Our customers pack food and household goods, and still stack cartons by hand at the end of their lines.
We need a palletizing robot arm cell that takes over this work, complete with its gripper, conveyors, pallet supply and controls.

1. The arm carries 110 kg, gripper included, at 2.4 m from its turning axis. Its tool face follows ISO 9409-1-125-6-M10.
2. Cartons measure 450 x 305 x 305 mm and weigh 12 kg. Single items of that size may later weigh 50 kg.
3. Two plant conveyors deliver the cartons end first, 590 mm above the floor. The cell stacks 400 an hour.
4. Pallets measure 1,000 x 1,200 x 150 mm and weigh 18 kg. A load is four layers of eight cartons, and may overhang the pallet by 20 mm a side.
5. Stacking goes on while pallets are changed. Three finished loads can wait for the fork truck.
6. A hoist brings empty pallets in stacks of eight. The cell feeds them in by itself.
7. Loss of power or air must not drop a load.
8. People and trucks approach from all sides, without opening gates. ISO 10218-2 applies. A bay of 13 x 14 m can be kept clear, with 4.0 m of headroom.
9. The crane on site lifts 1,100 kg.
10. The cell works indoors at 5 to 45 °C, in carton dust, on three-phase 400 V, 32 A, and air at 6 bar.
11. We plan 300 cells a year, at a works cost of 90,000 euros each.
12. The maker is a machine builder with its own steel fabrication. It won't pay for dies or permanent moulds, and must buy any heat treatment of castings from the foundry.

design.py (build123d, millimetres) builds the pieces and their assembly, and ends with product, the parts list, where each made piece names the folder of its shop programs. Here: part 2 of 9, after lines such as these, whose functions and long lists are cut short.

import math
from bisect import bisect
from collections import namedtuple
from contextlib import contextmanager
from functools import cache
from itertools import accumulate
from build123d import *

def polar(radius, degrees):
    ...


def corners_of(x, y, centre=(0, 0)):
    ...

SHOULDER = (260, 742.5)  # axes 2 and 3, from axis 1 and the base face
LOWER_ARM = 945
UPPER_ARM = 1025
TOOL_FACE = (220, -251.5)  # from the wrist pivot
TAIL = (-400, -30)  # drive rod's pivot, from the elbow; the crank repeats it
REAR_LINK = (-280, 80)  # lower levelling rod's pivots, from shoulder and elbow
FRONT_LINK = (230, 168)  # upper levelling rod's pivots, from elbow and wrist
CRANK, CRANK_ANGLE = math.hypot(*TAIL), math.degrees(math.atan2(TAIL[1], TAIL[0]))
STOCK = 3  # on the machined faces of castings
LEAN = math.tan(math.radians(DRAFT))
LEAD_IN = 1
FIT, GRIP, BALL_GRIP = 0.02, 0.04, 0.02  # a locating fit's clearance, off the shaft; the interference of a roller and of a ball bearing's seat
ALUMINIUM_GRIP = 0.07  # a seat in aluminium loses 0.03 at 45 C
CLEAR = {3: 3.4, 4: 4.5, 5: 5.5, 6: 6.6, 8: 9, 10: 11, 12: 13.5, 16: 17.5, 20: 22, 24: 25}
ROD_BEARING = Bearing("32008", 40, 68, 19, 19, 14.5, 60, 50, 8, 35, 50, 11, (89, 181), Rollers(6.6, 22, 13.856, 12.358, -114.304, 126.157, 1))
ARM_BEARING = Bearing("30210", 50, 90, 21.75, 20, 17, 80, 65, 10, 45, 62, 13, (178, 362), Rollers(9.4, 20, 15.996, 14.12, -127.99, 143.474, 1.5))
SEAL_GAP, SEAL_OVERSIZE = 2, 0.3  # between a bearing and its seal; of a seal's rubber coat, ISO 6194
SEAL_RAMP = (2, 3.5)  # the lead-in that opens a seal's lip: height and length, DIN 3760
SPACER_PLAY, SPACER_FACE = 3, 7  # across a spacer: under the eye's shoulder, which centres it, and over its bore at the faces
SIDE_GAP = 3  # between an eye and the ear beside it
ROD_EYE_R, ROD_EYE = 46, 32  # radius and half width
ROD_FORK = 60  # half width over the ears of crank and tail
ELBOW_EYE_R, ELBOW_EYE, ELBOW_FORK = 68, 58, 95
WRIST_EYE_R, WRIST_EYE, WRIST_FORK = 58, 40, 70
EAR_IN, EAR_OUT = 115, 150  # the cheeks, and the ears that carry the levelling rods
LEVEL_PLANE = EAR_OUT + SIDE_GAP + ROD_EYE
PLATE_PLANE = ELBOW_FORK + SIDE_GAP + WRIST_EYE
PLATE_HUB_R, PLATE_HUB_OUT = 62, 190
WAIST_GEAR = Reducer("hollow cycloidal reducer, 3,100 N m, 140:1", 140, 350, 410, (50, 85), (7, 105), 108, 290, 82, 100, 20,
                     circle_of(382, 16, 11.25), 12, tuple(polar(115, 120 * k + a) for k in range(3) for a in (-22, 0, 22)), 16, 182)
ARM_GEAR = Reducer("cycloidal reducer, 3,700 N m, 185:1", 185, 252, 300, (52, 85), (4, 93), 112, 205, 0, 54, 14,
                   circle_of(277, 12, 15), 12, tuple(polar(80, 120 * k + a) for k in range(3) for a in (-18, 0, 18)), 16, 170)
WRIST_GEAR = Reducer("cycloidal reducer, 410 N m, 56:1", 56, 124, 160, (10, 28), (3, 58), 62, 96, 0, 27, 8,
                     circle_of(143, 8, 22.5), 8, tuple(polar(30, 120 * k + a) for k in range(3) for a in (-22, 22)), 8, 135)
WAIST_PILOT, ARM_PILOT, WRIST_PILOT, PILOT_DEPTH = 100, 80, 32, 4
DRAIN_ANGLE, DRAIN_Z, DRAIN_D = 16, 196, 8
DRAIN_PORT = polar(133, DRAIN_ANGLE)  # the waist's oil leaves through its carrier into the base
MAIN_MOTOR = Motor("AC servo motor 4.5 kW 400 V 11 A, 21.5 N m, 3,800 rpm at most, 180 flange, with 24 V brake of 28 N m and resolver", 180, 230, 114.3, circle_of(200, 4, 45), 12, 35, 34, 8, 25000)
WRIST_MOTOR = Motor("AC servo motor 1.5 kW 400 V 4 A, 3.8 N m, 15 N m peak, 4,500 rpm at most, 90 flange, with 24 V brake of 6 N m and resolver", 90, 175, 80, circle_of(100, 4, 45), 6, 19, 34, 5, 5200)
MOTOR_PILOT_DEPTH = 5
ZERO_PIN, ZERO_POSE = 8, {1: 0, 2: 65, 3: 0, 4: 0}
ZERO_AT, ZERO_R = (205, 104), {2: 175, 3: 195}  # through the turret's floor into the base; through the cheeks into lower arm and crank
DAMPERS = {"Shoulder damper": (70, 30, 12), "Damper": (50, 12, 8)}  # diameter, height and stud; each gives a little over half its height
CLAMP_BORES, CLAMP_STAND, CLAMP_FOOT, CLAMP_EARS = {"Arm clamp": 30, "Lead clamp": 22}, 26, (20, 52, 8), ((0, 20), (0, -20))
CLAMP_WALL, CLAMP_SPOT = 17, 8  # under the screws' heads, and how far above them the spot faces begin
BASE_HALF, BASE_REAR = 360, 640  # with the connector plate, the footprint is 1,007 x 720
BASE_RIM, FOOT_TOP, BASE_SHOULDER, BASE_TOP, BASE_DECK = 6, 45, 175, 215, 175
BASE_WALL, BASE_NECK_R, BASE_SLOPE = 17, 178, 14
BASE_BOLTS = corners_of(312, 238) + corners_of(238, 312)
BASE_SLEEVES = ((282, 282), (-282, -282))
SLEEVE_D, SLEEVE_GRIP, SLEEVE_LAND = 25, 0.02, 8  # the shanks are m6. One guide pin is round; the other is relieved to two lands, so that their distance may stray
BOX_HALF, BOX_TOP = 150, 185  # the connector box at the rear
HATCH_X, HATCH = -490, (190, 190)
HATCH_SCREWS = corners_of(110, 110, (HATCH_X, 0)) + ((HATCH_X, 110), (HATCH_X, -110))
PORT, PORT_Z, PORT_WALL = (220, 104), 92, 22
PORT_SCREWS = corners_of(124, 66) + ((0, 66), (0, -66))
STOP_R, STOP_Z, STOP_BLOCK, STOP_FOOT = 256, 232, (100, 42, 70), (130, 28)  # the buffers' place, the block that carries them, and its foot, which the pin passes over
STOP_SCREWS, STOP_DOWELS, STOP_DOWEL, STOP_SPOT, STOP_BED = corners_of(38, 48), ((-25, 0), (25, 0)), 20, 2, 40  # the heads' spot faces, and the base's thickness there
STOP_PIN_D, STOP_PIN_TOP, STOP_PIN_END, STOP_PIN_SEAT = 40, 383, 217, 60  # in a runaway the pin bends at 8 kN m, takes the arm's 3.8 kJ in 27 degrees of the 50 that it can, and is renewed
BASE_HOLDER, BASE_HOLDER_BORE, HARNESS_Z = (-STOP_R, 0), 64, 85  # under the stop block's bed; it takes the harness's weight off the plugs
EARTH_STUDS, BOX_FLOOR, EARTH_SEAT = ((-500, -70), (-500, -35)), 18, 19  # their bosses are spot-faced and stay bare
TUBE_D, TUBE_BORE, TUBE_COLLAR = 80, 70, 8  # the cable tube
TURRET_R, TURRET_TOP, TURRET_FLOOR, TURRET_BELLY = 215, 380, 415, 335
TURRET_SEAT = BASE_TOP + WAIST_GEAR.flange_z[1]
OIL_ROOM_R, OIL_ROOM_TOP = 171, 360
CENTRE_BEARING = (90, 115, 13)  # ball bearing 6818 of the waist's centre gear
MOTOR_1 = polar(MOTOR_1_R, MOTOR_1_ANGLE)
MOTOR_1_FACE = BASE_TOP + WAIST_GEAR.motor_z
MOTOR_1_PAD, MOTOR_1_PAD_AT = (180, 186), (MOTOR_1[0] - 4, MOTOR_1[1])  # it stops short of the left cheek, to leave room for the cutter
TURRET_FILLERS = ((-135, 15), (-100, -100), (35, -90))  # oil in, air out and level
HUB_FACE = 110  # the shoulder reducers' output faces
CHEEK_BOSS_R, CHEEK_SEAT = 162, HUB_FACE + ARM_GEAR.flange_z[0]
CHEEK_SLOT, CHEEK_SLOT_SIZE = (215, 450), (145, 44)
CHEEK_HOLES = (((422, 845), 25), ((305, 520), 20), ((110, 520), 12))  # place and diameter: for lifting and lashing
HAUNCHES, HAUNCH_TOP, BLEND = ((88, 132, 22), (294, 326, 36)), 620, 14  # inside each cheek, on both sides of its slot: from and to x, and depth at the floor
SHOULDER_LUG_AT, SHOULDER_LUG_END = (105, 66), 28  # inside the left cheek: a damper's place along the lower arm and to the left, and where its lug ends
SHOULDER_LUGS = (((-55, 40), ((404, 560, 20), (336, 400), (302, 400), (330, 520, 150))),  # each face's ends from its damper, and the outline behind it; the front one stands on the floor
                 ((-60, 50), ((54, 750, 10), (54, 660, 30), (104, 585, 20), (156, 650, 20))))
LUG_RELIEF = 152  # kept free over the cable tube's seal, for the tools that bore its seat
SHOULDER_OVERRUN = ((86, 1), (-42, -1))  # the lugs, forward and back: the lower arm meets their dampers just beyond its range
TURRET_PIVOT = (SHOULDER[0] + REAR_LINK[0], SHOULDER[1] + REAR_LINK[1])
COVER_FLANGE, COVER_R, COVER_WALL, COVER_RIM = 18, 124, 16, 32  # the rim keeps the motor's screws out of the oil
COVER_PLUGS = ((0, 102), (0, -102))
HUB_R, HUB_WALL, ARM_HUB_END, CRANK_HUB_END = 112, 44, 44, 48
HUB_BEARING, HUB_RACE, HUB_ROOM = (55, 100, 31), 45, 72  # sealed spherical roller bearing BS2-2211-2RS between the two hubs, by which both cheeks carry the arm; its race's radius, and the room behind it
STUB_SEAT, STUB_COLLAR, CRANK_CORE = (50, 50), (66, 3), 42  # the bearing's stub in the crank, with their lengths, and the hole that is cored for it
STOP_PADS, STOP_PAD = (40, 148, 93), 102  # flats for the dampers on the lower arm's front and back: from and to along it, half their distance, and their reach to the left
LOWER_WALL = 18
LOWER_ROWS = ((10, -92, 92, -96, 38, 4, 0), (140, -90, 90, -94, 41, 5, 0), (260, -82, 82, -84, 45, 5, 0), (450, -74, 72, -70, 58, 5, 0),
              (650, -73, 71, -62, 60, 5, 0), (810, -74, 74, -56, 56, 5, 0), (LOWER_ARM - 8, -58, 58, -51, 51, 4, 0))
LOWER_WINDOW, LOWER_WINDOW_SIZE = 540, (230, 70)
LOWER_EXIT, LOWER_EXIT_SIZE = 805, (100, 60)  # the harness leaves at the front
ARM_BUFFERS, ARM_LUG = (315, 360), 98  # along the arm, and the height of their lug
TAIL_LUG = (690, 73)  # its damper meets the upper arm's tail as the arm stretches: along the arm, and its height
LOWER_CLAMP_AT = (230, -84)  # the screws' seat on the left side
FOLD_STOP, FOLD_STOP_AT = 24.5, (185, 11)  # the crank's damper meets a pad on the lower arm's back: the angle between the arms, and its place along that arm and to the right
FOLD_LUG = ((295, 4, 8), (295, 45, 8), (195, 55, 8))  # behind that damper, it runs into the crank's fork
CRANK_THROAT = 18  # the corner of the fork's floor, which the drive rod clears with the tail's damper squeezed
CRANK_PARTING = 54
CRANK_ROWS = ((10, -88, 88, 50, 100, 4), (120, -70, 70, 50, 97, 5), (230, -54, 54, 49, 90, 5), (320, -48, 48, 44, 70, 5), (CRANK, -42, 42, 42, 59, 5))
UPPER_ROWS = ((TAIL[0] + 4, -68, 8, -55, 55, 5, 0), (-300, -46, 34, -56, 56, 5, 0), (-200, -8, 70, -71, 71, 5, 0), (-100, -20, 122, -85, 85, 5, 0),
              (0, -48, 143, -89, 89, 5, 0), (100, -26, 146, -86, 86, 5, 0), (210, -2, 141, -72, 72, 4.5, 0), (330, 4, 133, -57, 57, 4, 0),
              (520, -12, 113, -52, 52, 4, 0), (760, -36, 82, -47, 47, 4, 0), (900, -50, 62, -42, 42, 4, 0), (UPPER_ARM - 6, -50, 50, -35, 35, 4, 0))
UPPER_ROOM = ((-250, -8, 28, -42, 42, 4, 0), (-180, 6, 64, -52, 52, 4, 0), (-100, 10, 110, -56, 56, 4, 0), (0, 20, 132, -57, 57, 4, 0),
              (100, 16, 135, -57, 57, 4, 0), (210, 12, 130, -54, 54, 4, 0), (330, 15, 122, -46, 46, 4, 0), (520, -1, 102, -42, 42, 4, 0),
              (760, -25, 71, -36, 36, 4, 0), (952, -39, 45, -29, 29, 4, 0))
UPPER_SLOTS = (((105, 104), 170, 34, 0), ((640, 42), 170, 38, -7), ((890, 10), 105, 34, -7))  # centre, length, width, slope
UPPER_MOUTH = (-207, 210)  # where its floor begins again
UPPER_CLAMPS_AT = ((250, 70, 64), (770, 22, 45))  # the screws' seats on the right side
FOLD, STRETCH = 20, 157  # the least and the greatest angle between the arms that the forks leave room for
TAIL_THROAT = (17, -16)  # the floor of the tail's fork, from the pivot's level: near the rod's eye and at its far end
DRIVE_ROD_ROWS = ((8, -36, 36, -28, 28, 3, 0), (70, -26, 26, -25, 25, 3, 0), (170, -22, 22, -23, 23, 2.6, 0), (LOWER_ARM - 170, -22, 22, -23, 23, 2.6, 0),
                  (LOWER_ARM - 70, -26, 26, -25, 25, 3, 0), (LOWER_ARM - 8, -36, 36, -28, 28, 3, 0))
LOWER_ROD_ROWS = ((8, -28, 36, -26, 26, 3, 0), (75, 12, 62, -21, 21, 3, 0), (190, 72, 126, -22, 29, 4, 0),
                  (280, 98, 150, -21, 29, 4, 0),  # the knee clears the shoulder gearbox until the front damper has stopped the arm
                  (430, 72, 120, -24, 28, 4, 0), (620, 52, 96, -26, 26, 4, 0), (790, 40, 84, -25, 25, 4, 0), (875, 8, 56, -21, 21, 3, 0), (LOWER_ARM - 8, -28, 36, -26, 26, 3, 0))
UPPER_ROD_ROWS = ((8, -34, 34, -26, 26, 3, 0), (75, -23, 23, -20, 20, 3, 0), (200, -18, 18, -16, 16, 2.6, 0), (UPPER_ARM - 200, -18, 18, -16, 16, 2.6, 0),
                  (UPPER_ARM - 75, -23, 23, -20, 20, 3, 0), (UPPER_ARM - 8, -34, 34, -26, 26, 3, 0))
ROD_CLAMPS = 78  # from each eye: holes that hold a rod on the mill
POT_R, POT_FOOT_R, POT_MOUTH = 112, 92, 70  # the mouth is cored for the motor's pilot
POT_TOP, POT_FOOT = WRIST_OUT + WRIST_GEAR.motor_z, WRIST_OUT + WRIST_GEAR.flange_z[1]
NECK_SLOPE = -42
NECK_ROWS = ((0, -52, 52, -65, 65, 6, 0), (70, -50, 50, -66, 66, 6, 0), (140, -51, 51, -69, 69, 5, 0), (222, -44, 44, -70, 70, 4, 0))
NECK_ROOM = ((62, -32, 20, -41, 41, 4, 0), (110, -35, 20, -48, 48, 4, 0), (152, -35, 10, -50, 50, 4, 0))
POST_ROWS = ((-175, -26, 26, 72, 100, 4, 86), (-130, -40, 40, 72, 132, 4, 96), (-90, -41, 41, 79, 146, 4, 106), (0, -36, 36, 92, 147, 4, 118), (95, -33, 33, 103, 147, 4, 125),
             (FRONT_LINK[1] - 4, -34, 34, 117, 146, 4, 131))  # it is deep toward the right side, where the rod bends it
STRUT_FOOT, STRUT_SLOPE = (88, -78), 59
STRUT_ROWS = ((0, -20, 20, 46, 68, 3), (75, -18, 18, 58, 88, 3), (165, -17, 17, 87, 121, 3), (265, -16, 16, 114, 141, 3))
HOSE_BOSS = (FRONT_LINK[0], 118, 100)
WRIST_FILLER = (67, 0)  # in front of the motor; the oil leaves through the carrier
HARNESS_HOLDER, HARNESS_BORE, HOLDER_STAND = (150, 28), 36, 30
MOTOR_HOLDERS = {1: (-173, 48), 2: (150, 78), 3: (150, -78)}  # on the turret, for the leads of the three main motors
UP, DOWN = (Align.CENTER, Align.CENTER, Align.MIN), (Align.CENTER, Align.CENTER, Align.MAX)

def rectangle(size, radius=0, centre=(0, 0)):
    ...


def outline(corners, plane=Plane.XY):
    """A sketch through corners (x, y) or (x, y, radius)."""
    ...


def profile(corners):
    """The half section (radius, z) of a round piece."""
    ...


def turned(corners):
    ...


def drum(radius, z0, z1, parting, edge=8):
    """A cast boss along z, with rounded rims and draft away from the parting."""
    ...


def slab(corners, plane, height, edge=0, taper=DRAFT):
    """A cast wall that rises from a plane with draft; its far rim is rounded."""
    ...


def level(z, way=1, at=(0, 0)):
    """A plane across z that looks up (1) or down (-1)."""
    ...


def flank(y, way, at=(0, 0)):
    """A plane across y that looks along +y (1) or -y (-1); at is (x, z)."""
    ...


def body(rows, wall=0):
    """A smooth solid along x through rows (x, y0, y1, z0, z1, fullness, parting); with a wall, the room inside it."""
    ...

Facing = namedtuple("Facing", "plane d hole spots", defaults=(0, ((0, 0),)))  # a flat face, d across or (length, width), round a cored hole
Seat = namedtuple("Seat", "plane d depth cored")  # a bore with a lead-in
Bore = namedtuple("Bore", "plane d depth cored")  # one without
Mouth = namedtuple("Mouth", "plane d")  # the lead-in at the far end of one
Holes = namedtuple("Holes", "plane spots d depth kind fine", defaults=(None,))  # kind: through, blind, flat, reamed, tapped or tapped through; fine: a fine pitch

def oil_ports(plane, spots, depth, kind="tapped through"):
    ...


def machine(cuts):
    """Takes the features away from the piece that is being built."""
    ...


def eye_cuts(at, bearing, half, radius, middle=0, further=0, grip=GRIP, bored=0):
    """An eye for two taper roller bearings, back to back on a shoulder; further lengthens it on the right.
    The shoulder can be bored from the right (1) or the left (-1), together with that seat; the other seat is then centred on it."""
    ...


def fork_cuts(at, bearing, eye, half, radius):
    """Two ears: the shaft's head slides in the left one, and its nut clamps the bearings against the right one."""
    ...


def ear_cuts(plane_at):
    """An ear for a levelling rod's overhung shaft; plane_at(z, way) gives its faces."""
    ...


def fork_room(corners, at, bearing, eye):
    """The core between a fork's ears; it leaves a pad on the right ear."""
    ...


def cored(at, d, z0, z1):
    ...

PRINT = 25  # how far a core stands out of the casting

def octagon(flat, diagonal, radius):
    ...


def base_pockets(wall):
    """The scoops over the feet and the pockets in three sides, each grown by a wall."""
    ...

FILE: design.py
BASE_FOOT = [(BASE_HALF, 170, 20), (BASE_HALF, 292, 40), (292, BASE_HALF, 40), (170, BASE_HALF, 20), (150, 305, 10), (305, 150, 10)]
DRAIN = Plane((*polar(BASE_NECK_R + 4, DRAIN_ANGLE), DRAIN_Z), z_dir=(*polar(1, DRAIN_ANGLE), 0))
BASE_CEILING, STOP_BED_UNDER = BASE_DECK - STOCK, BOX_TOP - STOP_BED
STOP_SEAT, STOP_PATCH = level(BOX_TOP, 1, (-STOP_R, 0)), (STOP_BLOCK[0] + 6, STOP_FOOT[0] + 6)
REAR_FACE = Plane((-BASE_REAR + (PORT_Z - BASE_RIM) * LEAN, 0, PORT_Z), x_dir=(0, -1, 0), z_dir=(-1, 0, LEAN))


@cache
def base_skin():
    rim = Plane.XY.offset(BASE_RIM)
    with BuildPart() as skin:
        add(slab(octagon(348, 352, 45), rim, BASE_SHOULDER - BASE_RIM, 22, BASE_SLOPE))
        add(list(base_pockets(0)), mode=Mode.SUBTRACT)
        with PolarLocations(0, 4):
            add(slab(BASE_FOOT, rim, FOOT_TOP + STOCK - BASE_RIM, 7, 6))
            add(slab(BASE_FOOT, level(BASE_RIM, -1), BASE_RIM + STOCK))
        neck = BASE_NECK_R + 4
        revolve(profile([(0, 160), (neck + 20, 160), (neck + 18, BASE_SHOULDER + 2), (neck, BASE_SHOULDER + 4, 10), (BASE_NECK_R, BASE_TOP + STOCK, 7), (0, BASE_TOP + STOCK)]), Axis.Z)
        add(slab([(*c, 3) for c in corners_of(12, 15, (BASE_NECK_R - 7.4, 0))], Plane.XY.offset(BASE_SHOULDER - 2), 37).rotate(Axis.Z, DRAIN_ANGLE))
        add(slab([(-235, BOX_HALF, 10), (-BASE_REAR, BOX_HALF, 16), (-BASE_REAR, -BOX_HALF, 16), (-235, -BOX_HALF, 10)], rim, BOX_TOP - 4 - BASE_RIM, 12))
        add(slab([(*c, 18) for c in corners_of(124, 124, (HATCH_X, 0))], Plane.XY.offset(BOX_TOP - 10), 10 + STOCK))
        add(slab(rectangle(STOP_PATCH, 4, (-STOP_R, 0)), Plane.XY.offset(BASE_SHOULDER - 8), BOX_TOP + STOCK + 8 - BASE_SHOULDER))  # under the stop block
    return skin.part


@cache
def base_room():
    wall, under = BASE_WALL, Plane.XY.offset(BASE_RIM)
    with BuildPart() as room:
        add(slab(octagon(348 - wall, 322 - wall, 30), under, BASE_SHOULDER - wall - BASE_RIM, 8, BASE_SLOPE))
        add(list(base_pockets(wall)), mode=Mode.SUBTRACT)
        revolve(profile([(0, 100), (160, 100), (152, BASE_CEILING, 8), (0, BASE_CEILING)]), Axis.Z)
        add(slab([(-200, 100, 10), (-330, BOX_HALF - 14, 40), (PORT_WALL - BASE_REAR, BOX_HALF - 14, 10), (PORT_WALL - BASE_REAR, 14 - BOX_HALF, 10), (-330, 14 - BOX_HALF, 40), (-200, -100, 10)],
                 level(BOX_FLOOR), BASE_SHOULDER - 24 - BASE_RIM, 8))
        add(slab(rectangle((STOP_PATCH[0] + 40, STOP_PATCH[1] + 60), 30, (-STOP_R, 0)), level(BOX_TOP - 10, -1), STOP_BED - 10, 6, 20), mode=Mode.SUBTRACT)
        add([cored(at, 20, BOX_FLOOR - 1, EARTH_SEAT + STOCK) for at in EARTH_STUDS], mode=Mode.SUBTRACT)
        add(cored((0, 0), TUBE_BORE + 4, 100, BASE_TOP + STOCK + PRINT))
        with BuildSketch(Plane.XY.offset(100)):
            with Locations((HATCH_X, 0)):
                RectangleRounded(*HATCH, 20)
        extrude(amount=BOX_TOP + PRINT - 100)
        with BuildSketch(REAR_FACE):
            RectangleRounded(*PORT, 12)
        extrude(amount=PRINT, both=True)
    return room.part


BASE_CUTS = (
    Facing(level(0, -1), 270, 0, corners_of(262, 262)),
    *(Seat(level(0, -1, at), SLEEVE_D, 16, 0) for at in BASE_SLEEVES),
    Facing(level(BASE_TOP), 2 * BASE_NECK_R + 6, TUBE_BORE),
    Seat(level(BASE_TOP), WAIST_PILOT, TUBE_COLLAR - PILOT_DEPTH, TUBE_BORE + 4),
    Holes(level(BASE_TOP), WAIST_GEAR.out_holes, CLEAR[16], BASE_TOP - BASE_CEILING + 1, "through"),
    Holes(level(BASE_CEILING, -1), WAIST_GEAR.out_holes, 28, STOCK, "flat"),
    Facing(level(FOOT_TOP), 48, 0, BASE_BOLTS),
    Holes(level(FOOT_TOP), BASE_BOLTS, CLEAR[24], FOOT_TOP + 1, "through"),
    Facing(level(BOX_TOP, 1, (HATCH_X, 0)), 344, HATCH[0]),
    Holes(level(BOX_TOP), HATCH_SCREWS, 6, 15, "tapped"),
    Holes(REAR_FACE, PORT_SCREWS, 6, 15, "tapped"),
    Facing(STOP_SEAT, (STOP_PATCH[0] + 12, STOP_PATCH[1] + 12)),
    Holes(STOP_SEAT, STOP_SCREWS, 12, 28, "tapped"),
    Holes(level(EARTH_SEAT + STOCK), EARTH_STUDS, 24, STOCK, "flat"),
    Holes(STOP_SEAT, STOP_DOWELS, STOP_DOWEL, STOP_BED + 1, "reamed through"),
    Holes(level(BASE_SHOULDER), (ZERO_AT,), ZERO_PIN, 10, "blind"),
    oil_ports(DRAIN, ((0, 0),), 16, "tapped"),
    Holes(DRAIN.offset(-14), ((0, 0),), DRAIN_D, 39, "blind"),
    Holes(level(BASE_TOP), (DRAIN_PORT,), DRAIN_D, BASE_TOP - DRAIN_Z + 2, "blind"),
    Holes(level(STOP_BED_UNDER, -1), (BASE_HOLDER,), 8, 18, "tapped"),
    Holes(level(EARTH_SEAT), EARTH_STUDS, 6, EARTH_SEAT - BASE_RIM + 1, "tapped through"),
)


def make_base():
    with BuildPart() as base:
        add(base_skin())
        add(base_room(), mode=Mode.SUBTRACT)
        machine(BASE_CUTS)
    return base.part


CHEEK_FRONT = [(262, TURRET_BELLY, 40), (360, 410, 50), (468, 880, 28), (330, 880)]
LEFT_CHEEK = [(64, TURRET_BELLY, 6), *CHEEK_FRONT, (118, 880, 70), (45, 770, 80), (45, 650, 120), (64, 590, 200)]
RIGHT_CHEEK = [(40, TURRET_BELLY, 10), *CHEEK_FRONT[:3], (330, 880), (250, 896, 200), (-40, 860, 30), (-52, 798, 30), (46, 660, 240)]


def cheek_plane(side, y, way=1, at=SHOULDER):
    """A plane y from the middle on the left (1) or right (-1) cheek, looking outward (1) or inward (-1)."""
    return flank(side * y, side * way, at)


def shoulder_stop(angle, way):
    """The face of a lug that looks at the lower arm's front (1) or back (-1), at the middle of its damper."""
    along, beside = Vector(math.sin(math.radians(angle)), 0, math.cos(math.radians(angle))), way * Vector(math.cos(math.radians(angle)), 0, -math.sin(math.radians(angle)))
    gap = STOP_PADS[2] + DAMPERS["Shoulder damper"][1]
    return Plane(Vector(SHOULDER[0], SHOULDER_LUG_AT[1], SHOULDER[1]) + along * SHOULDER_LUG_AT[0] + beside * gap, x_dir=along, z_dir=-beside)


SHOULDER_STOPS = [shoulder_stop(*overrun) for overrun in SHOULDER_OVERRUN]


def stop_lug(face, span, behind):
    """It stands on the inside of the left cheek, is blended into it all round, and slopes down to the haunch."""
    ends = [face.from_local_coords((along, 0, 0)) for along in span]
    corners, root = [*((end.X, end.Z, 4) for end in ends), *behind], Plane.XZ.offset(-EAR_IN - 2)
    with BuildPart() as lug:
        extrude(outline(corners, root), EAR_IN + 2 - SHOULDER_LUG_END, dir=(0, -1, 0))
        fillet(lug.faces().sort_by(Axis.Y)[0].edges(), 3)
        extrude(outline(rectangle((1000, 1000), 0, SHOULDER), root), BLEND, dir=(0, 1, 0))
        fillet(lug.faces().filter_by(Plane.XZ).sort_by(SortBy.AREA)[-2].inner_wires()[0].edges(), BLEND)
        with BuildSketch(Plane.XZ):
            add(outline(LEFT_CHEEK))
            offset(amount=-2)
            add(outline(corners))
        extrude(amount=-EAR_OUT, mode=Mode.INTERSECT)
        slope = [(0, TURRET_BELLY), (EAR_IN - HAUNCHES[1][2] + 3, TURRET_BELLY), (EAR_IN - HAUNCHES[1][2] + 3, TURRET_FLOOR + 10), (0, HAUNCH_TOP)]
        extrude(outline(slope, Plane.YZ.offset(SHOULDER[0])), SHOULDER[0], dir=(1, 0, 0), mode=Mode.SUBTRACT)
        add(cored((0, 0), LUG_RELIEF, TURRET_FLOOR, 2 * SHOULDER[1]), mode=Mode.SUBTRACT)
    return lug.part


def haunch(side, start, end, depth):
    """A rib that rises from the floor and dies into the cheek."""
    inside, floor = EAR_IN + 1, TURRET_FLOOR - 3
    corners = [(inside + 4, floor - 4), (inside + 4, HAUNCH_TOP), (inside + 1, HAUNCH_TOP), (inside - depth, floor, BLEND), (inside - depth - BLEND, floor), (inside - depth - BLEND, floor - 4)]
    with BuildPart() as rib:
        extrude(outline([(side * y, *rest) for y, *rest in corners], Plane.YZ.offset(start)), end - start, dir=(1, 0, 0))
    return rib.part


@cache
def turret_skin():
    with BuildPart() as skin:
        revolve(profile([(0, TURRET_SEAT - STOCK), (TURRET_R, TURRET_SEAT - STOCK, 4), (TURRET_R, TURRET_TOP - 18, 8), (TURRET_R - 22, TURRET_TOP, 10), (0, TURRET_TOP)]), Axis.Z)
        for side, corners in ((1, LEFT_CHEEK), (-1, RIGHT_CHEEK)):
            way = [(x, -side * z, *r) for x, z, *r in corners]
            add(slab(way, flank(side * (EAR_IN + 1), side), EAR_OUT - EAR_IN - 3, 9))
            floor = [(72, TURRET_BELLY + 1, 10), (260, TURRET_BELLY + 1, 40), (346, TURRET_FLOOR, 6), (72, TURRET_FLOOR, 14)]
            add(slab([(x, -side * z, r) for x, z, r in floor], flank(0, side), EAR_IN + 6, taper=1))
            add([haunch(side, *size) for size in HAUNCHES])
            with Locations(cheek_plane(side, 0)):
                add(drum(CHEEK_BOSS_R + 5, EAR_IN + 3, CHEEK_SEAT + STOCK, 0, 7))
        with Locations(cheek_plane(-1, 0, 1, TURRET_PIVOT)):
            add(drum(ROD_EYE_R + 5, EAR_IN + 4, EAR_OUT + STOCK, 0, 6))
            add(cored((0, 0), ROD_BEARING.land + 6, EAR_IN - STOCK, EAR_IN + 5))
        add(slab([(*c, 34) for c in corners_of(MOTOR_1_PAD[0] / 2, MOTOR_1_PAD[1] / 2, MOTOR_1_PAD_AT)], Plane.XY.offset(TURRET_SEAT + 30), MOTOR_1_FACE + STOCK - TURRET_SEAT - 30, taper=1))
        add(drum(62, TURRET_TOP - 20, MOTOR_1_FACE - 3, TURRET_TOP, 6))  # round the cable tube's seal
        with Locations((STOP_R, 0)):
            add(drum(42, STOP_PIN_TOP - STOP_PIN_SEAT, TURRET_FLOOR - 20, TURRET_FLOOR, 5))  # for the stop pin
        add([stop_lug(face, *sizes) for face, sizes in zip(SHOULDER_STOPS, SHOULDER_LUGS)])
    return skin.part


@cache
def turret_room():
    with BuildPart() as room:
        revolve(profile([(0, TURRET_SEAT - STOCK - PRINT), (OIL_ROOM_R, TURRET_SEAT - STOCK - PRINT), (OIL_ROOM_R, OIL_ROOM_TOP, 4), (0, OIL_ROOM_TOP)]), Axis.Z)
        add([cored((0, 0), 106, OIL_ROOM_TOP - 5, OIL_ROOM_TOP + CENTRE_BEARING[2] + 2), cored((0, 0), 88, OIL_ROOM_TOP, MOTOR_1_FACE + PRINT)])
        add(cored(MOTOR_1, 58, TURRET_SEAT + 36, MOTOR_1_FACE + PRINT))
        add(cored((STOP_R, 0), STOP_PIN_D - 8, STOP_PIN_TOP - STOP_PIN_SEAT - 10, STOP_PIN_TOP - STOCK))
    return room.part


@cache
def cheek_openings():
    reach = CHEEK_SEAT + STOCK + PRINT
    with BuildPart() as openings:
        with BuildSketch(Plane.XZ):
            with Locations(SHOULDER):
                Circle(ARM_GEAR.body / 2 - STOCK - 1)
            with Locations(CHEEK_SLOT):
                SlotOverall(*CHEEK_SLOT_SIZE)
        extrude(amount=reach, both=True)
        with Locations(cheek_plane(-1, 0, 1, TURRET_PIVOT)):
            add(cored((0, 0), ROD_BEARING.bore - 8, 0, reach))
    return openings.part

TURRET_CUTS = (
    Facing(level(TURRET_SEAT, -1), 2 * TURRET_R + 4, 2 * OIL_ROOM_R),
    Seat(level(TURRET_SEAT, -1), WAIST_GEAR.body, 24, 2 * OIL_ROOM_R),
    Holes(level(TURRET_SEAT, -1), WAIST_GEAR.case_holes, 12, 24, "tapped"),
    Seat(level(OIL_ROOM_TOP, -1), CENTRE_BEARING[1] - BALL_GRIP, CENTRE_BEARING[2], 106),
    Seat(level(STOP_PIN_TOP - STOP_PIN_SEAT, -1, (STOP_R, 0)), STOP_PIN_D, STOP_PIN_SEAT, STOP_PIN_D - 8),
    Holes(level(TURRET_FLOOR), ((STOP_R, 0),), CLEAR[12], TURRET_FLOOR - STOP_PIN_TOP + 1, "through"),
    Facing(level(MOTOR_1_FACE, 1, MOTOR_1_PAD_AT), tuple(size + 2 for size in MOTOR_1_PAD), 58),
    Seat(level(MOTOR_1_FACE, 1, MOTOR_1), MAIN_MOTOR.pilot, MOTOR_PILOT_DEPTH + 1, 58),
    Holes(level(MOTOR_1_FACE, 1, MOTOR_1), MAIN_MOTOR.holes, 12, 22, "tapped"),
    Seat(level(MOTOR_1_FACE - 3), 100, 12, 88),
    Holes(level(TURRET_FLOOR), (HARNESS_HOLDER, MOTOR_HOLDERS[2], MOTOR_HOLDERS[3]), 8, 18, "tapped"),
    Holes(level(TURRET_TOP), (MOTOR_HOLDERS[1],), 8, 18, "tapped"),
    *(Holes(face, ((0, 0),), 12, 26, "tapped") for face in SHOULDER_STOPS),
    Holes(level(TURRET_FLOOR), (ZERO_AT,), ZERO_PIN, TURRET_FLOOR - TURRET_BELLY, "through"),
    *(Holes(cheek_plane(side, EAR_OUT, 1, (SHOULDER[0] + x, SHOULDER[1] + z)), ((0, 0),), ZERO_PIN, EAR_OUT - EAR_IN, "through")
      for side, (x, z) in ((1, polar(ZERO_R[2], 90 - ZERO_POSE[2])), (-1, polar(ZERO_R[3], CRANK_ANGLE - ZERO_POSE[3])))),
    oil_ports(level(TURRET_TOP), TURRET_FILLERS, TURRET_TOP - OIL_ROOM_TOP + 1),
    *(cut for side in (1, -1) for cut in (
        Facing(cheek_plane(side, CHEEK_SEAT), 2 * CHEEK_BOSS_R + 4, ARM_GEAR.body - 8),
        Seat(cheek_plane(side, CHEEK_SEAT), ARM_GEAR.body, CHEEK_SEAT - EAR_IN + 1, ARM_GEAR.body - 8),
        Holes(cheek_plane(side, CHEEK_SEAT), ARM_GEAR.case_holes, 12, 27, "tapped"))),
    *ear_cuts(lambda y, way: cheek_plane(-1, y, way, TURRET_PIVOT)),
    *(Holes(cheek_plane(side, EAR_OUT, 1, at), ((0, 0),), d, EAR_OUT - EAR_IN + 22, "through") for side in (1, -1) for at, d in CHEEK_HOLES),
)


def make_turret():
    with BuildPart() as turret:
        add(turret_skin())
        add([turret_room(), cheek_openings()], mode=Mode.SUBTRACT)
        machine(TURRET_CUTS)
    return turret.part


TAIL_STOP = flank(TAIL_LUG[1], 1, (TAIL_LUG[0], 0))
LOWER_CLAMP = level(LOWER_CLAMP_AT[1], -1, (LOWER_CLAMP_AT[0], 0))


@cache
def lower_arm_skin():
    with BuildPart() as skin:
        add(body(LOWER_ROWS))
        add(drum(HUB_R, -HUB_FACE - STOCK, ARM_HUB_END + STOCK, 0))
        with Locations((LOWER_ARM, 0)):
            add(drum(ELBOW_EYE_R, -ELBOW_EYE - STOCK, ELBOW_EYE + STOCK, 0))
        first, last, half = STOP_PADS
        add(slab(rectangle((last - first, 2 * half + 2), 8, ((first + last) / 2, 0)), level(0, -1), STOP_PAD, 3, 1))
        add(slab(rectangle((last - first, 2 * half + 2), 8, ((first + last) / 2, 0)), level(0), 20, 10, 1))
        for first, last, top in ((*ARM_BUFFERS, ARM_LUG), (TAIL_LUG[0] - 12, TAIL_LUG[0] + 12, TAIL_LUG[1])):
            lug = [(first - 45, top - 34, 6), (last + 45, top - 34, 6), (last + 22, top, 8), (first - 22, top, 8)]
            add([slab([(u, way * v, r) for u, v, r in lug], level(0, way), 24, 4, 1) for way in (1, -1)])
        start, end = STOP_PADS[1] - 16, FOLD_STOP_AT[0] + DAMPERS["Shoulder damper"][0] / 2 + 5
        pad = [(start, half - 24, 6), (end + 24, half - 24, 6), (end, half, 8), (start, half, 6)]
        add([slab([(u, way * v, r) for u, v, r in pad], level(0, way), ARM_HUB_END - 1, 3) for way in (1, -1)])  # for the crank's damper
    return skin.part


@cache
def lower_arm_room():
    inner = (*LOWER_ROWS[1:-1], (868, -68, 68, -54, 54, 4.5, 0))
    with BuildPart() as room:
        add(body(inner, LOWER_WALL))
        add(clamp_pad(LOWER_CLAMP), mode=Mode.SUBTRACT)
        extrude(outline([(-HUB_R - PRINT, -48), (160, -60), (160, 60), (-HUB_R - PRINT, 48)], Plane.XY.offset(HUB_WALL - HUB_FACE)), HUB_ROOM, dir=(0, 0, 1))
        with BuildSketch():
            with Locations((LOWER_WINDOW, 0)):
                SlotOverall(*LOWER_WINDOW_SIZE)
        extrude(amount=70 + PRINT, both=True)
        with BuildSketch(Plane.XZ):
            with Locations((LOWER_EXIT, 0)):
                SlotOverall(*LOWER_EXIT_SIZE)
        extrude(amount=75 + PRINT)
        add(cored((LOWER_ARM, 0), ARM_BEARING.shoulder, -ELBOW_EYE - PRINT, ELBOW_EYE + PRINT))
        add([cored((0, 0), ARM_PILOT - 8, -HUB_FACE - PRINT, 0), cored((0, 0), HUB_BEARING[1] - 10, -1, ARM_HUB_END + PRINT)])
    return room.part


def hub_cuts(way, core):
    """The face that a shoulder reducer's carrier is screwed to."""
    plane = level(way * HUB_FACE, way)
    return Facing(plane, 2 * HUB_R + 2, core), Seat(plane, ARM_PILOT, PILOT_DEPTH + 1, core), Holes(plane, ARM_GEAR.out_holes, 16, 31, "tapped")


def clamp_cuts(plane):
    """A harness clamp's screws pass through the arm's wall, with their heads in spot faces on this plane."""
    return Holes(plane, CLAMP_EARS, CLEAR[5], CLAMP_WALL + 2, "through"), Holes(plane.offset(CLAMP_SPOT), CLAMP_EARS, 11, CLAMP_SPOT, "flat")


def clamp_pad(plane):
    """The flat inside the wall that a harness clamp lies on."""
    return slab(rectangle((30, 62), 6), plane.offset(-CLAMP_WALL), CLAMP_WALL, taper=0)


LOWER_ARM_CUTS = (
    *hub_cuts(-1, ARM_PILOT - 8),
    Facing(level(ARM_HUB_END), 2 * HUB_R + 2, HUB_BEARING[1] - 10),
    Seat(level(ARM_HUB_END), HUB_BEARING[1] - GRIP, HUB_BEARING[2], HUB_BEARING[1] - 10),
    *eye_cuts((LOWER_ARM, 0), ARM_BEARING, ELBOW_EYE, ELBOW_EYE_R),
    Holes(flank(ARM_LUG, 1), tuple((x, 0) for x in ARM_BUFFERS), 8, 20, "tapped"),
    Holes(TAIL_STOP, ((0, 0),), 8, LOWER_WALL + 5, "tapped through"),
    Holes(level(LOWER_ROWS[1][3], -1), ((ZERO_R[2], 0),), ZERO_PIN, 12, "blind"),
    *clamp_cuts(LOWER_CLAMP),
)


def make_lower_arm():
    with BuildPart() as arm:
        add(lower_arm_skin())
        add(lower_arm_room(), mode=Mode.SUBTRACT)
        machine(LOWER_ARM_CUTS)
    return arm.part


def fold_seat():
    """The face on the crank that looks at the lower arm's back, at the middle of its damper; it leans with the draft, as the arm's pad does."""
    (along, z), turn = FOLD_STOP_AT, Rot(0, 0, 180 - CRANK_ANGLE - FOLD_STOP)
    pad = Plane((along, STOP_PADS[2] - z * LEAN, z), x_dir=(1, 0, 0), z_dir=(0, -1, -LEAN))
    return Plane(turn * pad.offset(-DAMPERS["Shoulder damper"][1]).location)


FOLD_SEAT = fold_seat()


def fold_lug():
    """It stands on the crank's inner side, and ends short of the turret's lugs."""
    radius, root = DAMPERS["Shoulder damper"][0] / 2, CRANK_PARTING - 1
    ends = [FOLD_SEAT.from_local_coords((way * (radius + 4), root - FOLD_SEAT.origin.Z, 0)) for way in (-1, 1)]
    corners = [*((end.X, end.Y, 8) for end in ends), *FOLD_LUG]
    return slab([(x, -y, r) for x, y, r in corners], level(root, -1), root - FOLD_STOP_AT[1] + radius, 3)


@cache
def crank_skin():
    with BuildPart() as skin:
        add(body(tuple((*row, CRANK_PARTING) for row in CRANK_ROWS)))
        add(drum(HUB_R, CRANK_HUB_END - STOCK, HUB_FACE + STOCK, CRANK_PARTING))
        add(slab([(278, -46, 20), (CRANK + 20, -40, 20), (CRANK + 20, 40, 20), (278, 46, 20)], level(CRANK_PARTING - 1, -1), CRANK_PARTING + ROD_FORK - 4, 12, 1.5))  # the fork
        add(fold_lug())
        with Locations((CRANK, 0)):
            add(drum(ROD_EYE_R + 3, -ROD_FORK - STOCK, ROD_FORK + STOCK, CRANK_PARTING, 6))
    return skin.part


@cache
def crank_room():
    gap = ROD_EYE_R + 6
    with BuildPart() as room:
        add(fork_room([(CRANK + 70, -70), (CRANK + 70, 70), (CRANK - gap, 70), (CRANK - gap, CRANK_THROAT, 12), (250, -12), (250, -70)], (CRANK, 0), ROD_BEARING, ROD_EYE))
        add(cored((CRANK, 0), ROD_BEARING.bore - 8, 0, ROD_FORK + PRINT))
        add(cored((CRANK, 0), ROD_BEARING.land - 8, -ROD_FORK - PRINT, 1))
        add(cored((0, 0), CRANK_CORE, CRANK_HUB_END - PRINT, HUB_FACE + PRINT))
    return room.part


CRANK_CUTS = (
    *hub_cuts(1, CRANK_CORE),
    Facing(level(CRANK_HUB_END, -1), 2 * HUB_R + 2, CRANK_CORE),
    Bore(level(HUB_FACE - PILOT_DEPTH - 1), STUB_SEAT[0], HUB_FACE - PILOT_DEPTH - CRANK_HUB_END + STOCK, CRANK_CORE),  # cut with the reducer's pilot
    Mouth(level(CRANK_HUB_END, -1), STUB_SEAT[0]),
    Holes(level(CRANK_ROWS[1][4]), ((ZERO_R[3], 0),), ZERO_PIN, 20, "blind"),
    Holes(FOLD_SEAT, ((0, 0),), 12, 42, "tapped through"),
    *fork_cuts((CRANK, 0), ROD_BEARING, ROD_EYE, ROD_FORK, ROD_EYE_R + 7),
)


def make_crank():
    with BuildPart() as crank:
        add(crank_skin())
        add(crank_room(), mode=Mode.SUBTRACT)
        machine(CRANK_CUTS)
    return crank.part


UPPER_CLAMPS = [level(z, 1, (x, y)) for x, y, z in UPPER_CLAMPS_AT]


@cache
def upper_arm_skin():
    with BuildPart() as skin:
        add(body(UPPER_ROWS))
        add(drum(ELBOW_EYE_R, -ELBOW_FORK - STOCK, ELBOW_FORK + STOCK, 0, 9))
        with Locations(TAIL):
            add(drum(ROD_EYE_R + 3, -ROD_FORK - STOCK, ROD_FORK + STOCK, 0, 6))
        with Locations((UPPER_ARM, 0)):
            add(drum(WRIST_EYE_R, -WRIST_EYE - STOCK, WRIST_EYE + STOCK, 0, 6))
    return skin.part


@cache
def upper_arm_room():
    front, rear, gap = math.tan(math.radians(FOLD)), math.tan(math.radians(180 - STRETCH)), ROD_EYE_R + 6
    x, y = TAIL
    with BuildPart() as room:
        add(body(UPPER_ROOM))
        add([clamp_pad(plane) for plane in UPPER_CLAMPS], mode=Mode.SUBTRACT)
        add(fork_room([(-260, -95), (260, -95), (260, 82 - 260 * front), (0, 82, 80), (-260, 82 - 260 * rear)], (0, 0), ARM_BEARING, ELBOW_EYE))
        extrude(outline([(UPPER_MOUTH[0], -5), (UPPER_MOUTH[1], 5), (UPPER_MOUTH[1], 40), (UPPER_MOUTH[0], 30)]), 50, both=True)
        add(fork_room([(x - 70, y - 70), (x + 125, y - 70), (x + 125, y + TAIL_THROAT[1]), (x + gap, y + TAIL_THROAT[0], 12), (x + gap, y + 75), (x - 70, y + 75)], TAIL, ROD_BEARING, ROD_EYE))
        with BuildSketch():
            for centre, length, width, slope in UPPER_SLOTS:
                with Locations(centre):
                    SlotOverall(length, width, slope)
        extrude(amount=ELBOW_FORK + PRINT, both=True)
        for at, bearing, half in (((0, 0), ARM_BEARING, ELBOW_FORK), (TAIL, ROD_BEARING, ROD_FORK)):
            add(cored(at, bearing.bore - 8, 0, half + PRINT))
            add(cored(at, bearing.land - 8, -half - PRINT, 1))
        add(cored((UPPER_ARM, 0), ARM_BEARING.shoulder, -WRIST_EYE - PRINT, WRIST_EYE + PRINT))
    return room.part


UPPER_ARM_CUTS = (
    *fork_cuts((0, 0), ARM_BEARING, ELBOW_EYE, ELBOW_FORK, ELBOW_EYE_R + 4),
    *fork_cuts(TAIL, ROD_BEARING, ROD_EYE, ROD_FORK, ROD_EYE_R + 7),
    *eye_cuts((UPPER_ARM, 0), ARM_BEARING, WRIST_EYE, WRIST_EYE_R),
    *(cut for plane in UPPER_CLAMPS for cut in clamp_cuts(plane)),
)


def make_upper_arm():
    with BuildPart() as arm:
        add(upper_arm_skin())
        add(upper_arm_room(), mode=Mode.SUBTRACT)
        machine(UPPER_ARM_CUTS)
    return arm.part


@cache
def rod_skin(rows, length):
    with BuildPart() as skin:
        add(body(rows))
        with Locations((0, 0), (length, 0)):
            add(drum(ROD_EYE_R, -ROD_EYE - STOCK, ROD_EYE + STOCK, 0, 6))
    return skin.part


def rod_room(length):
    return [cored((x, 0), ROD_BEARING.shoulder - 2 * STOCK, -ROD_EYE - PRINT, ROD_EYE + PRINT) for x in (0, length)]


def rod_cuts(rows, length):
    clamps = Holes(level(ROD_EYE), tuple((x, (rows[1][1] + rows[1][2]) / 2) for x in (ROD_CLAMPS, length - ROD_CLAMPS)), CLEAR[6], 2 * ROD_EYE, "through")
    return [clamps, *(cut for x in (0, length) for cut in eye_cuts((x, 0), ROD_BEARING, ROD_EYE, ROD_EYE_R, bored=1))]


def rod(rows, length):
    with BuildPart() as piece:
        add(rod_skin(rows, length))
        add(rod_room(length), mode=Mode.SUBTRACT)
        machine(rod_cuts(rows, length))
    return piece.part


def make_drive_rod():
    return rod(DRIVE_ROD_ROWS, LOWER_ARM)


def make_lower_rod():
    return rod(LOWER_ROD_ROWS, LOWER_ARM)


def make_upper_rod():
    return rod(UPPER_ROD_ROWS, UPPER_ARM)


PLATE_PARTING, PLATE_WEB_THICK = (EAR_IN + EAR_OUT) / 2, 30
PLATE_WEB = [(0, -62, 40), (FRONT_LINK[0] + 28, FRONT_LINK[1] - 24, 12), (FRONT_LINK[0] - 12, FRONT_LINK[1] + 36, 12), (-20, 118, 260),
             (REAR_LINK[0] + 2, REAR_LINK[1] + 38, 12), (REAR_LINK[0] - 18, REAR_LINK[1] - 32, 12)]


@cache
def elbow_plate_skin():
    with BuildPart() as skin:
        add([slab([(x, way * y, *r) for x, y, *r in PLATE_WEB], level(PLATE_PARTING, way), PLATE_WEB_THICK / 2, 6) for way in (1, -1)])
        add(drum(PLATE_HUB_R, PLATE_PLANE - WRIST_EYE - STOCK, PLATE_HUB_OUT + STOCK, PLATE_PARTING))
        with Locations(FRONT_LINK, REAR_LINK):
            add(drum(ROD_EYE_R, EAR_IN + 1, EAR_OUT + STOCK, PLATE_PARTING, 5))
            add(turned([(0, EAR_IN - STOCK), (ROD_BEARING.land / 2 + 2, EAR_IN - STOCK), (ROD_BEARING.land / 2 + 3, EAR_IN + 2), (0, EAR_IN + 2)]))
    return skin.part


def elbow_plate_room():
    return [cored((0, 0), ARM_BEARING.shoulder - 2 * STOCK, PLATE_PLANE - WRIST_EYE - PRINT, PLATE_HUB_OUT + PRINT),
            *(cored(at, ROD_BEARING.bore - 8, EAR_IN - PRINT, EAR_OUT + PRINT) for at in (FRONT_LINK, REAR_LINK))]


ELBOW_PLATE_CUTS = (
    *eye_cuts((0, 0), ARM_BEARING, WRIST_EYE, PLATE_HUB_R, PLATE_PLANE, PLATE_HUB_OUT - PLATE_PLANE - WRIST_EYE, ALUMINIUM_GRIP, -1),
    *(cut for at in (FRONT_LINK, REAR_LINK) for cut in ear_cuts(lambda z, way: level(z, way, at))),
)


def make_elbow_plate():
    with BuildPart() as plate:
        add(elbow_plate_skin())
        add(elbow_plate_room(), mode=Mode.SUBTRACT)
        machine(ELBOW_PLATE_CUTS)
    return plate.part


POT = flank(0, 1, (TOOL_FACE[0], 0))  # axis 4, looking up
POT_LID = 27  # keeps the motor's screws out of the oil


@cache
def wrist_skin():
    with BuildPart() as skin:
        with Locations(POT):
            add(turned([(0, POT_FOOT - STOCK), (POT_FOOT_R, POT_FOOT - STOCK, 8), (POT_R, POT_TOP - 32, 60), (POT_R, POT_TOP + STOCK, 8), (0, POT_TOP + STOCK)]))
        add(Rot(0, 0, NECK_SLOPE) * body(NECK_ROWS))
        add(drum(WRIST_EYE_R, -WRIST_FORK - STOCK, WRIST_FORK + STOCK, 0, 7))
        add(Pos(FRONT_LINK[0], 0) * Rot(0, 0, 90) * body(POST_ROWS))
        add(Pos(STRUT_FOOT) * Rot(0, 0, STRUT_SLOPE) * body(STRUT_ROWS))
        with Locations(FRONT_LINK):
            add(drum(ROD_EYE_R, EAR_IN + 1, EAR_OUT + STOCK, EAR_IN, 5))
            add(cored((0, 0), ROD_BEARING.land + 6, EAR_IN - STOCK, EAR_IN + 5))
        add(cored(HOSE_BOSS[:2], 28, HOSE_BOSS[2], HOSE_BOSS[2] + 28))
    return skin.part


@cache
def wrist_room():
    with BuildPart() as room:
        add(fork_room([(-85, 85), (-85, -95), (20, -95), (52, -72, 14), (104, -84, 12), (104, 85)], (0, 0), ARM_BEARING, WRIST_EYE))
        add(cored((0, 0), ARM_BEARING.bore - 8, 0, WRIST_FORK + PRINT))
        add(cored((0, 0), ARM_BEARING.land - 8, -WRIST_FORK - PRINT, 1))
        add(cored(FRONT_LINK, ROD_BEARING.bore - 8, EAR_IN - PRINT, EAR_OUT + PRINT))
        with Locations(POT):
            r = WRIST_GEAR.body / 2 - 4
            add(turned([(0, POT_FOOT - PRINT), (r, POT_FOOT - PRINT), (r, POT_FOOT + 34), (80, POT_FOOT + 37, 4), (92, POT_TOP - POT_LID, 6),
                        (POT_MOUTH / 2, POT_TOP - POT_LID), (POT_MOUTH / 2, POT_TOP + STOCK), (78, POT_TOP + STOCK), (78, POT_TOP + 45), (0, POT_TOP + 45)]))
        add(Rot(0, 0, NECK_SLOPE) * body(NECK_ROOM))
    return room.part


POT_UNDER, POT_OVER = flank(POT_FOOT, -1, (TOOL_FACE[0], 0)), flank(POT_TOP, 1, (TOOL_FACE[0], 0))
WRIST_CUTS = (
    *fork_cuts((0, 0), ARM_BEARING, WRIST_EYE, WRIST_FORK, WRIST_EYE_R + 4),
    *ear_cuts(lambda z, way: level(z, way, FRONT_LINK)),
    Facing(POT_UNDER, 2 * POT_FOOT_R + 4, WRIST_GEAR.body - 8),
    Seat(POT_UNDER, WRIST_GEAR.body, 32, WRIST_GEAR.body - 8),
    Holes(POT_UNDER, WRIST_GEAR.case_holes, 8, 19, "tapped"),
    Facing(POT_OVER, 154, POT_MOUTH),
    Seat(POT_OVER, WRIST_MOTOR.pilot, MOTOR_PILOT_DEPTH + 1, POT_MOUTH),
    Holes(POT_OVER, WRIST_MOTOR.holes, WRIST_MOTOR.m, 15, "tapped"),
    oil_ports(POT_OVER, (WRIST_FILLER,), POT_LID + 1),
    Holes(level(HOSE_BOSS[2], -1, HOSE_BOSS[:2]), ((0, 0),), 8, 17, "tapped"),
    Holes(Plane((TOOL_FACE[0] + POT_FOOT_R + 5, POT_FOOT + 10, 0), z_dir=(1, 0, 0)), ((0, 0),), ZERO_PIN, 12, "blind"),
)


def make_wrist_housing():
    with BuildPart() as housing:
        add(wrist_skin())
        add(wrist_room(), mode=Mode.SUBTRACT)
        machine(WRIST_CUTS)
    return housing.part


# ---------------------------------------------------------------- Turned pieces of the arm


def shaft_corners(bearing, head, shoulder, clamp):
    """A pivot shaft from its head to its nut: the seal land with its lead-in, the journal, a relief, the thread and a centre hole."""
    land, journal, thread, end = (bearing.land - FIT) / 2, (bearing.bore - FIT) / 2, bearing.thread / 2, clamp + bearing.nut_width + 3
    return [(0, head), (land - LEAD_IN, head), (land, head + LEAD_IN), (land, shoulder - SEAL_RAMP[1]), (land - SEAL_RAMP[0], shoulder), (journal, shoulder),
            (journal, clamp - 3 - LEAD_IN), (journal - LEAD_IN, clamp - 3), (thread - 1.2, clamp - 3), (thread - 1.2, clamp), (thread, clamp), (thread, end - 1.2), (thread - 1.2, end), (2.3, end), (0, end - 4)]


def cone_back(bearing, eye):
    return eye - bearing.seal - SEAL_GAP


SHAFTS = {  # bearing, and the places of head, shoulder and nut from the middle of the eye
    "Elbow shaft": (ARM_BEARING, -ELBOW_FORK - 1, -cone_back(ARM_BEARING, ELBOW_EYE), PLATE_PLANE + cone_back(ARM_BEARING, WRIST_EYE)),
    "Wrist shaft": (ARM_BEARING, -WRIST_FORK - 1, -cone_back(ARM_BEARING, WRIST_EYE), WRIST_FORK),
    "Fork shaft": (ROD_BEARING, -ROD_FORK - 1, -cone_back(ROD_BEARING, ROD_EYE), ROD_FORK),
    "Overhung shaft": (ROD_BEARING, 3 - ROD_EYE, -cone_back(ROD_BEARING, ROD_EYE), LEVEL_PLANE - EAR_IN),
}


def puller_hole(name):
    return Holes(level(SHAFTS[name][1], -1), ((0, 0),), 12, 18, "tapped")


@cache
def make_shaft(name):
    with BuildPart() as shaft:
        revolve(profile(shaft_corners(*SHAFTS[name])), Axis.Z)
        machine([puller_hole(name)])
    return shaft.part


EDGE = 0.5
SPACER_STOCK = 0.45  # on each face of a spacer as it is turned; a pair of bearings to ISO 492 needs from 0 to 0.64 over the nominal length

def spacer_size(bearing, eye):
    """Its rim keeps it in line until the shaft is in; its ends are relieved, to touch the cones only."""
    outside, length = bearing.shoulder - SPACER_PLAY, 2 * (cone_back(bearing, eye) - bearing.cone)
    relief = ((outside - bearing.bore - SPACER_FACE) / 2, min(5, length / 3))
    return bearing.bore + 0.1, outside, length, relief, relief, LEAD_IN


def ring_size(bearing):
    return bearing.bore + FIT, bearing.land, bearing.seal + SEAL_GAP + SIDE_GAP, SEAL_RAMP, (EDGE, EDGE), EDGE


SLEEVES = {  # bore, outside, length, the bevels of the inner and outer end and of the bore; a spacer is ground to suit its pair of bearings, which sets their preload
    "Rod spacer": spacer_size(ROD_BEARING, ROD_EYE), "Wrist spacer": spacer_size(ARM_BEARING, WRIST_EYE), "Elbow spacer": spacer_size(ARM_BEARING, ELBOW_EYE),
    "Rod seal ring": ring_size(ROD_BEARING), "Arm seal ring": ring_size(ARM_BEARING),
}


@cache
def make_sleeve(name):
    bore, outside, length, low, high, edge = SLEEVES[name]
    inner, r = bore / 2, outside / 2
    with BuildPart() as sleeve:
        revolve(profile([(inner, edge), (inner + edge, 0), (r - low[0], 0), (r, low[1]), (r, length - high[1]), (r - high[0], length), (inner + edge, length), (inner, length - edge)]), Axis.Z)
    return sleeve.part


STUB_END = ARM_HUB_END - HUB_BEARING[2] - CRANK_HUB_END  # from the crank's face


def stub_corners():
    """The journal, on which the bearing's inner ring floats, the collar, and the shank that is pressed into the crank."""
    journal, collar, shank, (_, thick), (_, length) = (HUB_BEARING[0] - FIT) / 2, STUB_COLLAR[0] / 2, (STUB_SEAT[0] + GRIP) / 2, STUB_COLLAR, STUB_SEAT
    return [(0, STUB_END), (journal - LEAD_IN, STUB_END), (journal, STUB_END + LEAD_IN), (journal, -thick), (collar, -thick), (collar, 0), (shank, 0), (shank, length - LEAD_IN), (shank - LEAD_IN, length), (0, length)]


def make_hub_stub():
    with BuildPart() as stub:
        revolve(profile(stub_corners()), Axis.Z)
    return stub.part


TUBE_LENGTH = MOTOR_1_FACE + 8 - BASE_TOP + TUBE_COLLAR - PILOT_DEPTH


def make_cable_tube():
    """Its collar centres the reducer on the base."""
    collar = (WAIST_PILOT - 2 * FIT) / 2
    with BuildPart() as tube:
        revolve(profile([(TUBE_BORE / 2, 0), (collar, 0), (collar, TUBE_COLLAR), (TUBE_D / 2, TUBE_COLLAR), (TUBE_D / 2, TUBE_LENGTH), (TUBE_BORE / 2, TUBE_LENGTH)]), Axis.Z)
        chamfer(tube.edges().filter_by(GeomType.CIRCLE).group_by(Axis.Z)[-1] + tube.edges().filter_by(GeomType.CIRCLE).group_by(Axis.Z)[0], LEAD_IN)
    return tube.part


STOP_PIN_LENGTH = STOP_PIN_TOP - STOP_PIN_END
STOP_PIN_THREAD = Holes(level(STOP_PIN_LENGTH), ((0, 0),), 12, 21, "tapped")  # its screw only keeps it in its socket


def make_stop_pin():
    with BuildPart() as pin:
        Cylinder((STOP_PIN_D - 0.06) / 2, STOP_PIN_LENGTH, align=UP)
        chamfer(pin.edges().filter_by(GeomType.CIRCLE), LEAD_IN)
        machine([STOP_PIN_THREAD])
    return pin.part


STOP_SOLE, STOP_HEADS = (Plane((0, y, STOP_BLOCK[0] / 2), x_dir=(0, 0, 1), z_dir=(0, way, 0)) for y, way in ((0, -1), (STOP_FOOT[1], 1)))
STOP_BLOCK_CUTS = (Facing(STOP_SOLE, (STOP_BLOCK[0] + 20, STOP_FOOT[0] + 20)), Holes(STOP_SOLE, STOP_DOWELS, STOP_DOWEL, 22, "reamed"),
                   Holes(STOP_HEADS, STOP_SCREWS, 20, STOP_SPOT, "flat"), Holes(STOP_HEADS, STOP_SCREWS, CLEAR[12], STOP_FOOT[1] + 1, "through"),
                   Holes(Plane((STOP_BLOCK[1] / 2, STOP_Z - BOX_TOP, STOP_BLOCK[0] / 2), z_dir=(1, 0, 0)), ((0, 0),), 8, STOP_BLOCK[1] + 1, "tapped through"))


def make_stop_block(cuts=STOP_BLOCK_CUTS):
    """A tee that lies on its end, with y up from its sole."""
    (length, width, height), (span, thick) = STOP_BLOCK, STOP_FOOT
    right = [(span / 2, -STOCK), (span / 2, thick), (width / 2, thick, 4), (width / 2, height)]
    return cut_plate(right + [(-x, *rest) for x, *rest in right[::-1]], length, cuts=cuts)


COVER_FOOT = ARM_GEAR.flange_z[1]
COVER_TOP, COVER_PILOT = ARM_GEAR.motor_z, ARM_GEAR.case_z[1] + 2
COVER_BRIM, COVER_CEILING = COVER_FOOT + COVER_FLANGE, ARM_GEAR.motor_z - COVER_WALL
COVER_INSIDE, COVER_HOLE, COVER_RIM_R = 112, 60, 86
COVER_CUTS = (Holes(level(COVER_BRIM), ARM_GEAR.case_holes, CLEAR[12], COVER_FLANGE + 1, "through"),
              Holes(level(COVER_TOP), MAIN_MOTOR.holes, 12, 20, "tapped"),
              oil_ports(level(COVER_TOP), COVER_PLUGS, COVER_RIM + 2))


def cover_inside():
    rim = COVER_TOP - COVER_RIM
    return [(COVER_HOLE / 2, COVER_CEILING), (COVER_RIM_R - 8, COVER_CEILING, 6), (COVER_RIM_R, rim, 3), (COVER_INSIDE, rim, 2), (COVER_INSIDE + 2, COVER_PILOT)]


@cache
def make_gearbox_cover():
    """It closes a shoulder reducer's oil room and carries the motor."""
    pilot, spigot, brim = (ARM_GEAR.body + FIT) / 2, MAIN_MOTOR.pilot / 2, ARM_GEAR.flange / 2
    with BuildPart() as cover:
        revolve(profile([*cover_inside(), (pilot, COVER_PILOT), (pilot, COVER_FOOT + LEAD_IN), (pilot + LEAD_IN, COVER_FOOT), (brim, COVER_FOOT), (brim, COVER_BRIM - 2), (brim - 2, COVER_BRIM),
                         (COVER_R + 3, COVER_BRIM, 2), (COVER_R, COVER_TOP, 6), (spigot + LEAD_IN, COVER_TOP), (spigot, COVER_TOP - LEAD_IN),
                         (spigot, COVER_TOP - MOTOR_PILOT_DEPTH - 1), (COVER_HOLE / 2, COVER_TOP - MOTOR_PILOT_DEPTH - 1)]), Axis.Z)
        machine(COVER_CUTS)
    return cover.part
